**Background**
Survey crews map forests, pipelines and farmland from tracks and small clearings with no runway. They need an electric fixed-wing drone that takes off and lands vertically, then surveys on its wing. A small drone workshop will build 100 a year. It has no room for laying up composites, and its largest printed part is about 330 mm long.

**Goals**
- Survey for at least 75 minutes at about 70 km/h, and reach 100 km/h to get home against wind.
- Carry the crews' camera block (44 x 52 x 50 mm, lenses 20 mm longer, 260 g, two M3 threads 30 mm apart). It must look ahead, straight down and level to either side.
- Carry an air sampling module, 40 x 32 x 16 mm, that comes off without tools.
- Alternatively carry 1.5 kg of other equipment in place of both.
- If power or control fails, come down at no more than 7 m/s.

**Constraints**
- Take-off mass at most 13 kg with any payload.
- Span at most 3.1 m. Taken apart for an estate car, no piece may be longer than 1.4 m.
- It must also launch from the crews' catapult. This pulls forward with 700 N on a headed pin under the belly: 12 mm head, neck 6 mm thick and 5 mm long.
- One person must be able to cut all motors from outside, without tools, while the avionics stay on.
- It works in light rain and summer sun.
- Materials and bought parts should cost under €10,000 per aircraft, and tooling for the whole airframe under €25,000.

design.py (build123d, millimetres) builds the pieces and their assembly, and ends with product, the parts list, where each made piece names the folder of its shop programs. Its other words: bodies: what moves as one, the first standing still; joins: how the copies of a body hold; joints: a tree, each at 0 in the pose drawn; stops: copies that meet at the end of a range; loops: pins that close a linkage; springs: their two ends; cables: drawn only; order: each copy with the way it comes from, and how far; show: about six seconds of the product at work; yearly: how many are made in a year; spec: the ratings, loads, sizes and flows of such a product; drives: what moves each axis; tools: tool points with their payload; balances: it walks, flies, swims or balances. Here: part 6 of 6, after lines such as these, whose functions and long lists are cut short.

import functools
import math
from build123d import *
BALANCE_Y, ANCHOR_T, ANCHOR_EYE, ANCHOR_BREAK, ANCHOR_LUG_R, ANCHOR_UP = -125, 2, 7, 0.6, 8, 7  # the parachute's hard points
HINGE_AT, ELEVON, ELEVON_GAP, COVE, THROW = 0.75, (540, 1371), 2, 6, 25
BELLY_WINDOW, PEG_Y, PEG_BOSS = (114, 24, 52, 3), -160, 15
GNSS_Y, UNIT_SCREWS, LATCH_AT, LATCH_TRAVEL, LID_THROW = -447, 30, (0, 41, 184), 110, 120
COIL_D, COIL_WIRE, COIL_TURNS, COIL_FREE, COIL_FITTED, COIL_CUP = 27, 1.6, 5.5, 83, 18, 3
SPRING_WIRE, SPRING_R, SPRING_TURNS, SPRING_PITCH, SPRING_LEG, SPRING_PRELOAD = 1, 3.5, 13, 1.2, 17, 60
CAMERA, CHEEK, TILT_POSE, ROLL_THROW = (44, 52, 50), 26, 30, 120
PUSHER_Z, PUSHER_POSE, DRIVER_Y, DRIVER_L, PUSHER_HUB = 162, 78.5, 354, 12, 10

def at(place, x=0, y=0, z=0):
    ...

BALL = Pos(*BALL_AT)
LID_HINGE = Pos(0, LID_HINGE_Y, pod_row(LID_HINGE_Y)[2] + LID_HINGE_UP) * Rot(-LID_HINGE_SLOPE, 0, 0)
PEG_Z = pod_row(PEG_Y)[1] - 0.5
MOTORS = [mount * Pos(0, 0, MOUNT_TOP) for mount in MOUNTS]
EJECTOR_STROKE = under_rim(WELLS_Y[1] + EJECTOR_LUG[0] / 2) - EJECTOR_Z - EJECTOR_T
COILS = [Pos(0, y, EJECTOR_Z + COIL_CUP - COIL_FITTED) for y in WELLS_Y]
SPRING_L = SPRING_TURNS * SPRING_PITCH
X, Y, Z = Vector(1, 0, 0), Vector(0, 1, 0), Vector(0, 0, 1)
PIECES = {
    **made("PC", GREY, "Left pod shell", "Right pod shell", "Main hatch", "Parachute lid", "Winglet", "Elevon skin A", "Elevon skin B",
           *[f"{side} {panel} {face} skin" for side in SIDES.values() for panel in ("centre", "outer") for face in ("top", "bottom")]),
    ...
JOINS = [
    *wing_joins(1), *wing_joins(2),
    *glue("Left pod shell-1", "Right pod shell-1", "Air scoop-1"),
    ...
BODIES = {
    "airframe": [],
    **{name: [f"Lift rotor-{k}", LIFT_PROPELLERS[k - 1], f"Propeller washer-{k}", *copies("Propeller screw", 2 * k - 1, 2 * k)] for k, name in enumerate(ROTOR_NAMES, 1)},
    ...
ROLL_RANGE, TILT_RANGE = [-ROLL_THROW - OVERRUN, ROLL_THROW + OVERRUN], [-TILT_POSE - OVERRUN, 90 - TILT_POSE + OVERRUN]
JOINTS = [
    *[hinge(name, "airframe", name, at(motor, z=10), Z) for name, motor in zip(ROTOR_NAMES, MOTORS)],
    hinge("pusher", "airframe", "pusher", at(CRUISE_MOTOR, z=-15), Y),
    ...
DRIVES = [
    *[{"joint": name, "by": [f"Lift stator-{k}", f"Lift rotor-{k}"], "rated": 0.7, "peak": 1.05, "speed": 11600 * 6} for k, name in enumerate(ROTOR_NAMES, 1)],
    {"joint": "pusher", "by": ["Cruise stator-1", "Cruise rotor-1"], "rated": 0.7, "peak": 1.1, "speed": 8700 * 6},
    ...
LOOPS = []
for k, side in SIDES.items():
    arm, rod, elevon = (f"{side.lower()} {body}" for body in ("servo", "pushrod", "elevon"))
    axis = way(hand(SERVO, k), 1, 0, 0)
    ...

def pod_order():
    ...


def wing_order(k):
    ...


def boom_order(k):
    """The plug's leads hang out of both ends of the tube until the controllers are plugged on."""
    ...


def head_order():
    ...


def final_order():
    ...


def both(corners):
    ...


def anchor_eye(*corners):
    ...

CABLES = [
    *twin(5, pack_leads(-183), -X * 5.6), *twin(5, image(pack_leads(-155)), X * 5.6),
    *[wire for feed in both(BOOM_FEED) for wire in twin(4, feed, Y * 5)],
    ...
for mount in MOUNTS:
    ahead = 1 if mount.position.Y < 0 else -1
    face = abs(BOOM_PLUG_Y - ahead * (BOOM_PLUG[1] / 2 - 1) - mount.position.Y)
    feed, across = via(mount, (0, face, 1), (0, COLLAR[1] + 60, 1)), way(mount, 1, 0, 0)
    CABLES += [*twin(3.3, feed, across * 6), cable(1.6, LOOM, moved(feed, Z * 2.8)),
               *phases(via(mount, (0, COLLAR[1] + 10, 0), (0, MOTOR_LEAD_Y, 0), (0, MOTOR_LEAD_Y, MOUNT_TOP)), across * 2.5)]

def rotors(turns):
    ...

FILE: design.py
product = {
    "name": "Flying-wing VTOL survey aircraft",
    "yearly": 100,
    "pieces": PIECES,
    "bodies": BODIES,
    "joins": JOINS,
    "joints": JOINTS,
    "loops": LOOPS,
    "drives": DRIVES,
    "stops": [{"joint": "parachute lid", "at": 0, "between": ["Lid frame-1", "Deck rim-1"]},
              {"joint": "parachute lid", "at": LID_THROW, "between": ["Hinge leaf-1", "Hinge base-1"]},
              {"joint": "ejector", "at": 0, "between": ["Ejector plate-1", "Parachute tub-1"]},
              {"joint": "ejector", "at": EJECTOR_STROKE, "between": ["Ejector plate-1", "Deck rim-1"]},
              *[{"joint": "camera roll", "at": end, "between": ["Nose housing-1", "Payload carrier-1"]} for end in ROLL_RANGE],
              *[{"joint": "camera tilt", "at": end, "between": ["Camera cradle-1", "Stop pin-1"]} for end in TILT_RANGE]],
    "springs": [{"copy": "Lid spring-1", "from": ["airframe", at(LID_HINGE, -SPRING_L / 2, SPRING_LEG, SPRING_R)],
                 "to": ["lid", at(LID_HINGE, SPRING_L / 2, -SPRING_LEG, SPRING_R)]},
                *[{"copy": f"Ejector spring-{k}", "from": ["airframe", at(coil)], "to": ["ejector", at(coil, z=COIL_FITTED)]} for k, coil in enumerate(COILS, 1)]],
    "tools": [{"on": "Payload carrier-1", "at": at(BALL), "payload_kg": 1.5}],
    "cables": CABLES,
    "order": [*pod_order(), *wing_order(1), *wing_order(2), *boom_order(1), *boom_order(2), *head_order(), *final_order()],
    "show": [
        {"move": rotors(3), "seconds": 1.3, "steady": True},
        {"move": {**rotors(5), "pusher": -720, "left servo": -THROW, "right servo": -THROW}, "seconds": 1, "steady": True},
        {"move": {"pusher": -1800, "left servo": THROW, "camera roll": 75, "camera tilt": 90 - TILT_POSE}, "seconds": 1.2, "steady": True},
        {"move": {"pusher": -2880, "left servo": -THROW, "right servo": THROW, "camera roll": -75, "camera tilt": -TILT_POSE}, "seconds": 1.3, "steady": True},
        # For a landing the propeller is parked level, both elevons are raised and the window is turned away from the ground
        {"move": {"pusher": -3240 - PUSHER_POSE, "left servo": THROW, "right servo": THROW, "camera roll": -ROLL_THROW, "camera tilt": 0}, "seconds": 0.7},
        {"move": {"latch": LATCH_TRAVEL}, "seconds": 0.3},
        {"move": {"parachute lid": LID_THROW}, "seconds": 0.4},
        {"move": {"ejector": EJECTOR_STROKE}, "seconds": 0.4},
    ],
    "balances": True,
    "spec": {"size": [2815, None, None], "grams": 10500, "volts": 44.4,
             "loads": [{"on": "Launch peg-1", "newtons": 700, "way": -Y, "at": [0, PEG_Y, PEG_Z - 4]},
                       *[{"on": f"Bridle anchor-{k}", "newtons": 750, "way": Z, "at": eye[0]} for k, eye in enumerate(both(anchor_eye((0, 0, ANCHOR_EYE / 2))), 1)],
                       *[{"on": f"Motor mount-{k}", "newtons": 58, "way": Z, "at": at(motor)} for k, motor in enumerate(MOTORS, 1)]]},
}
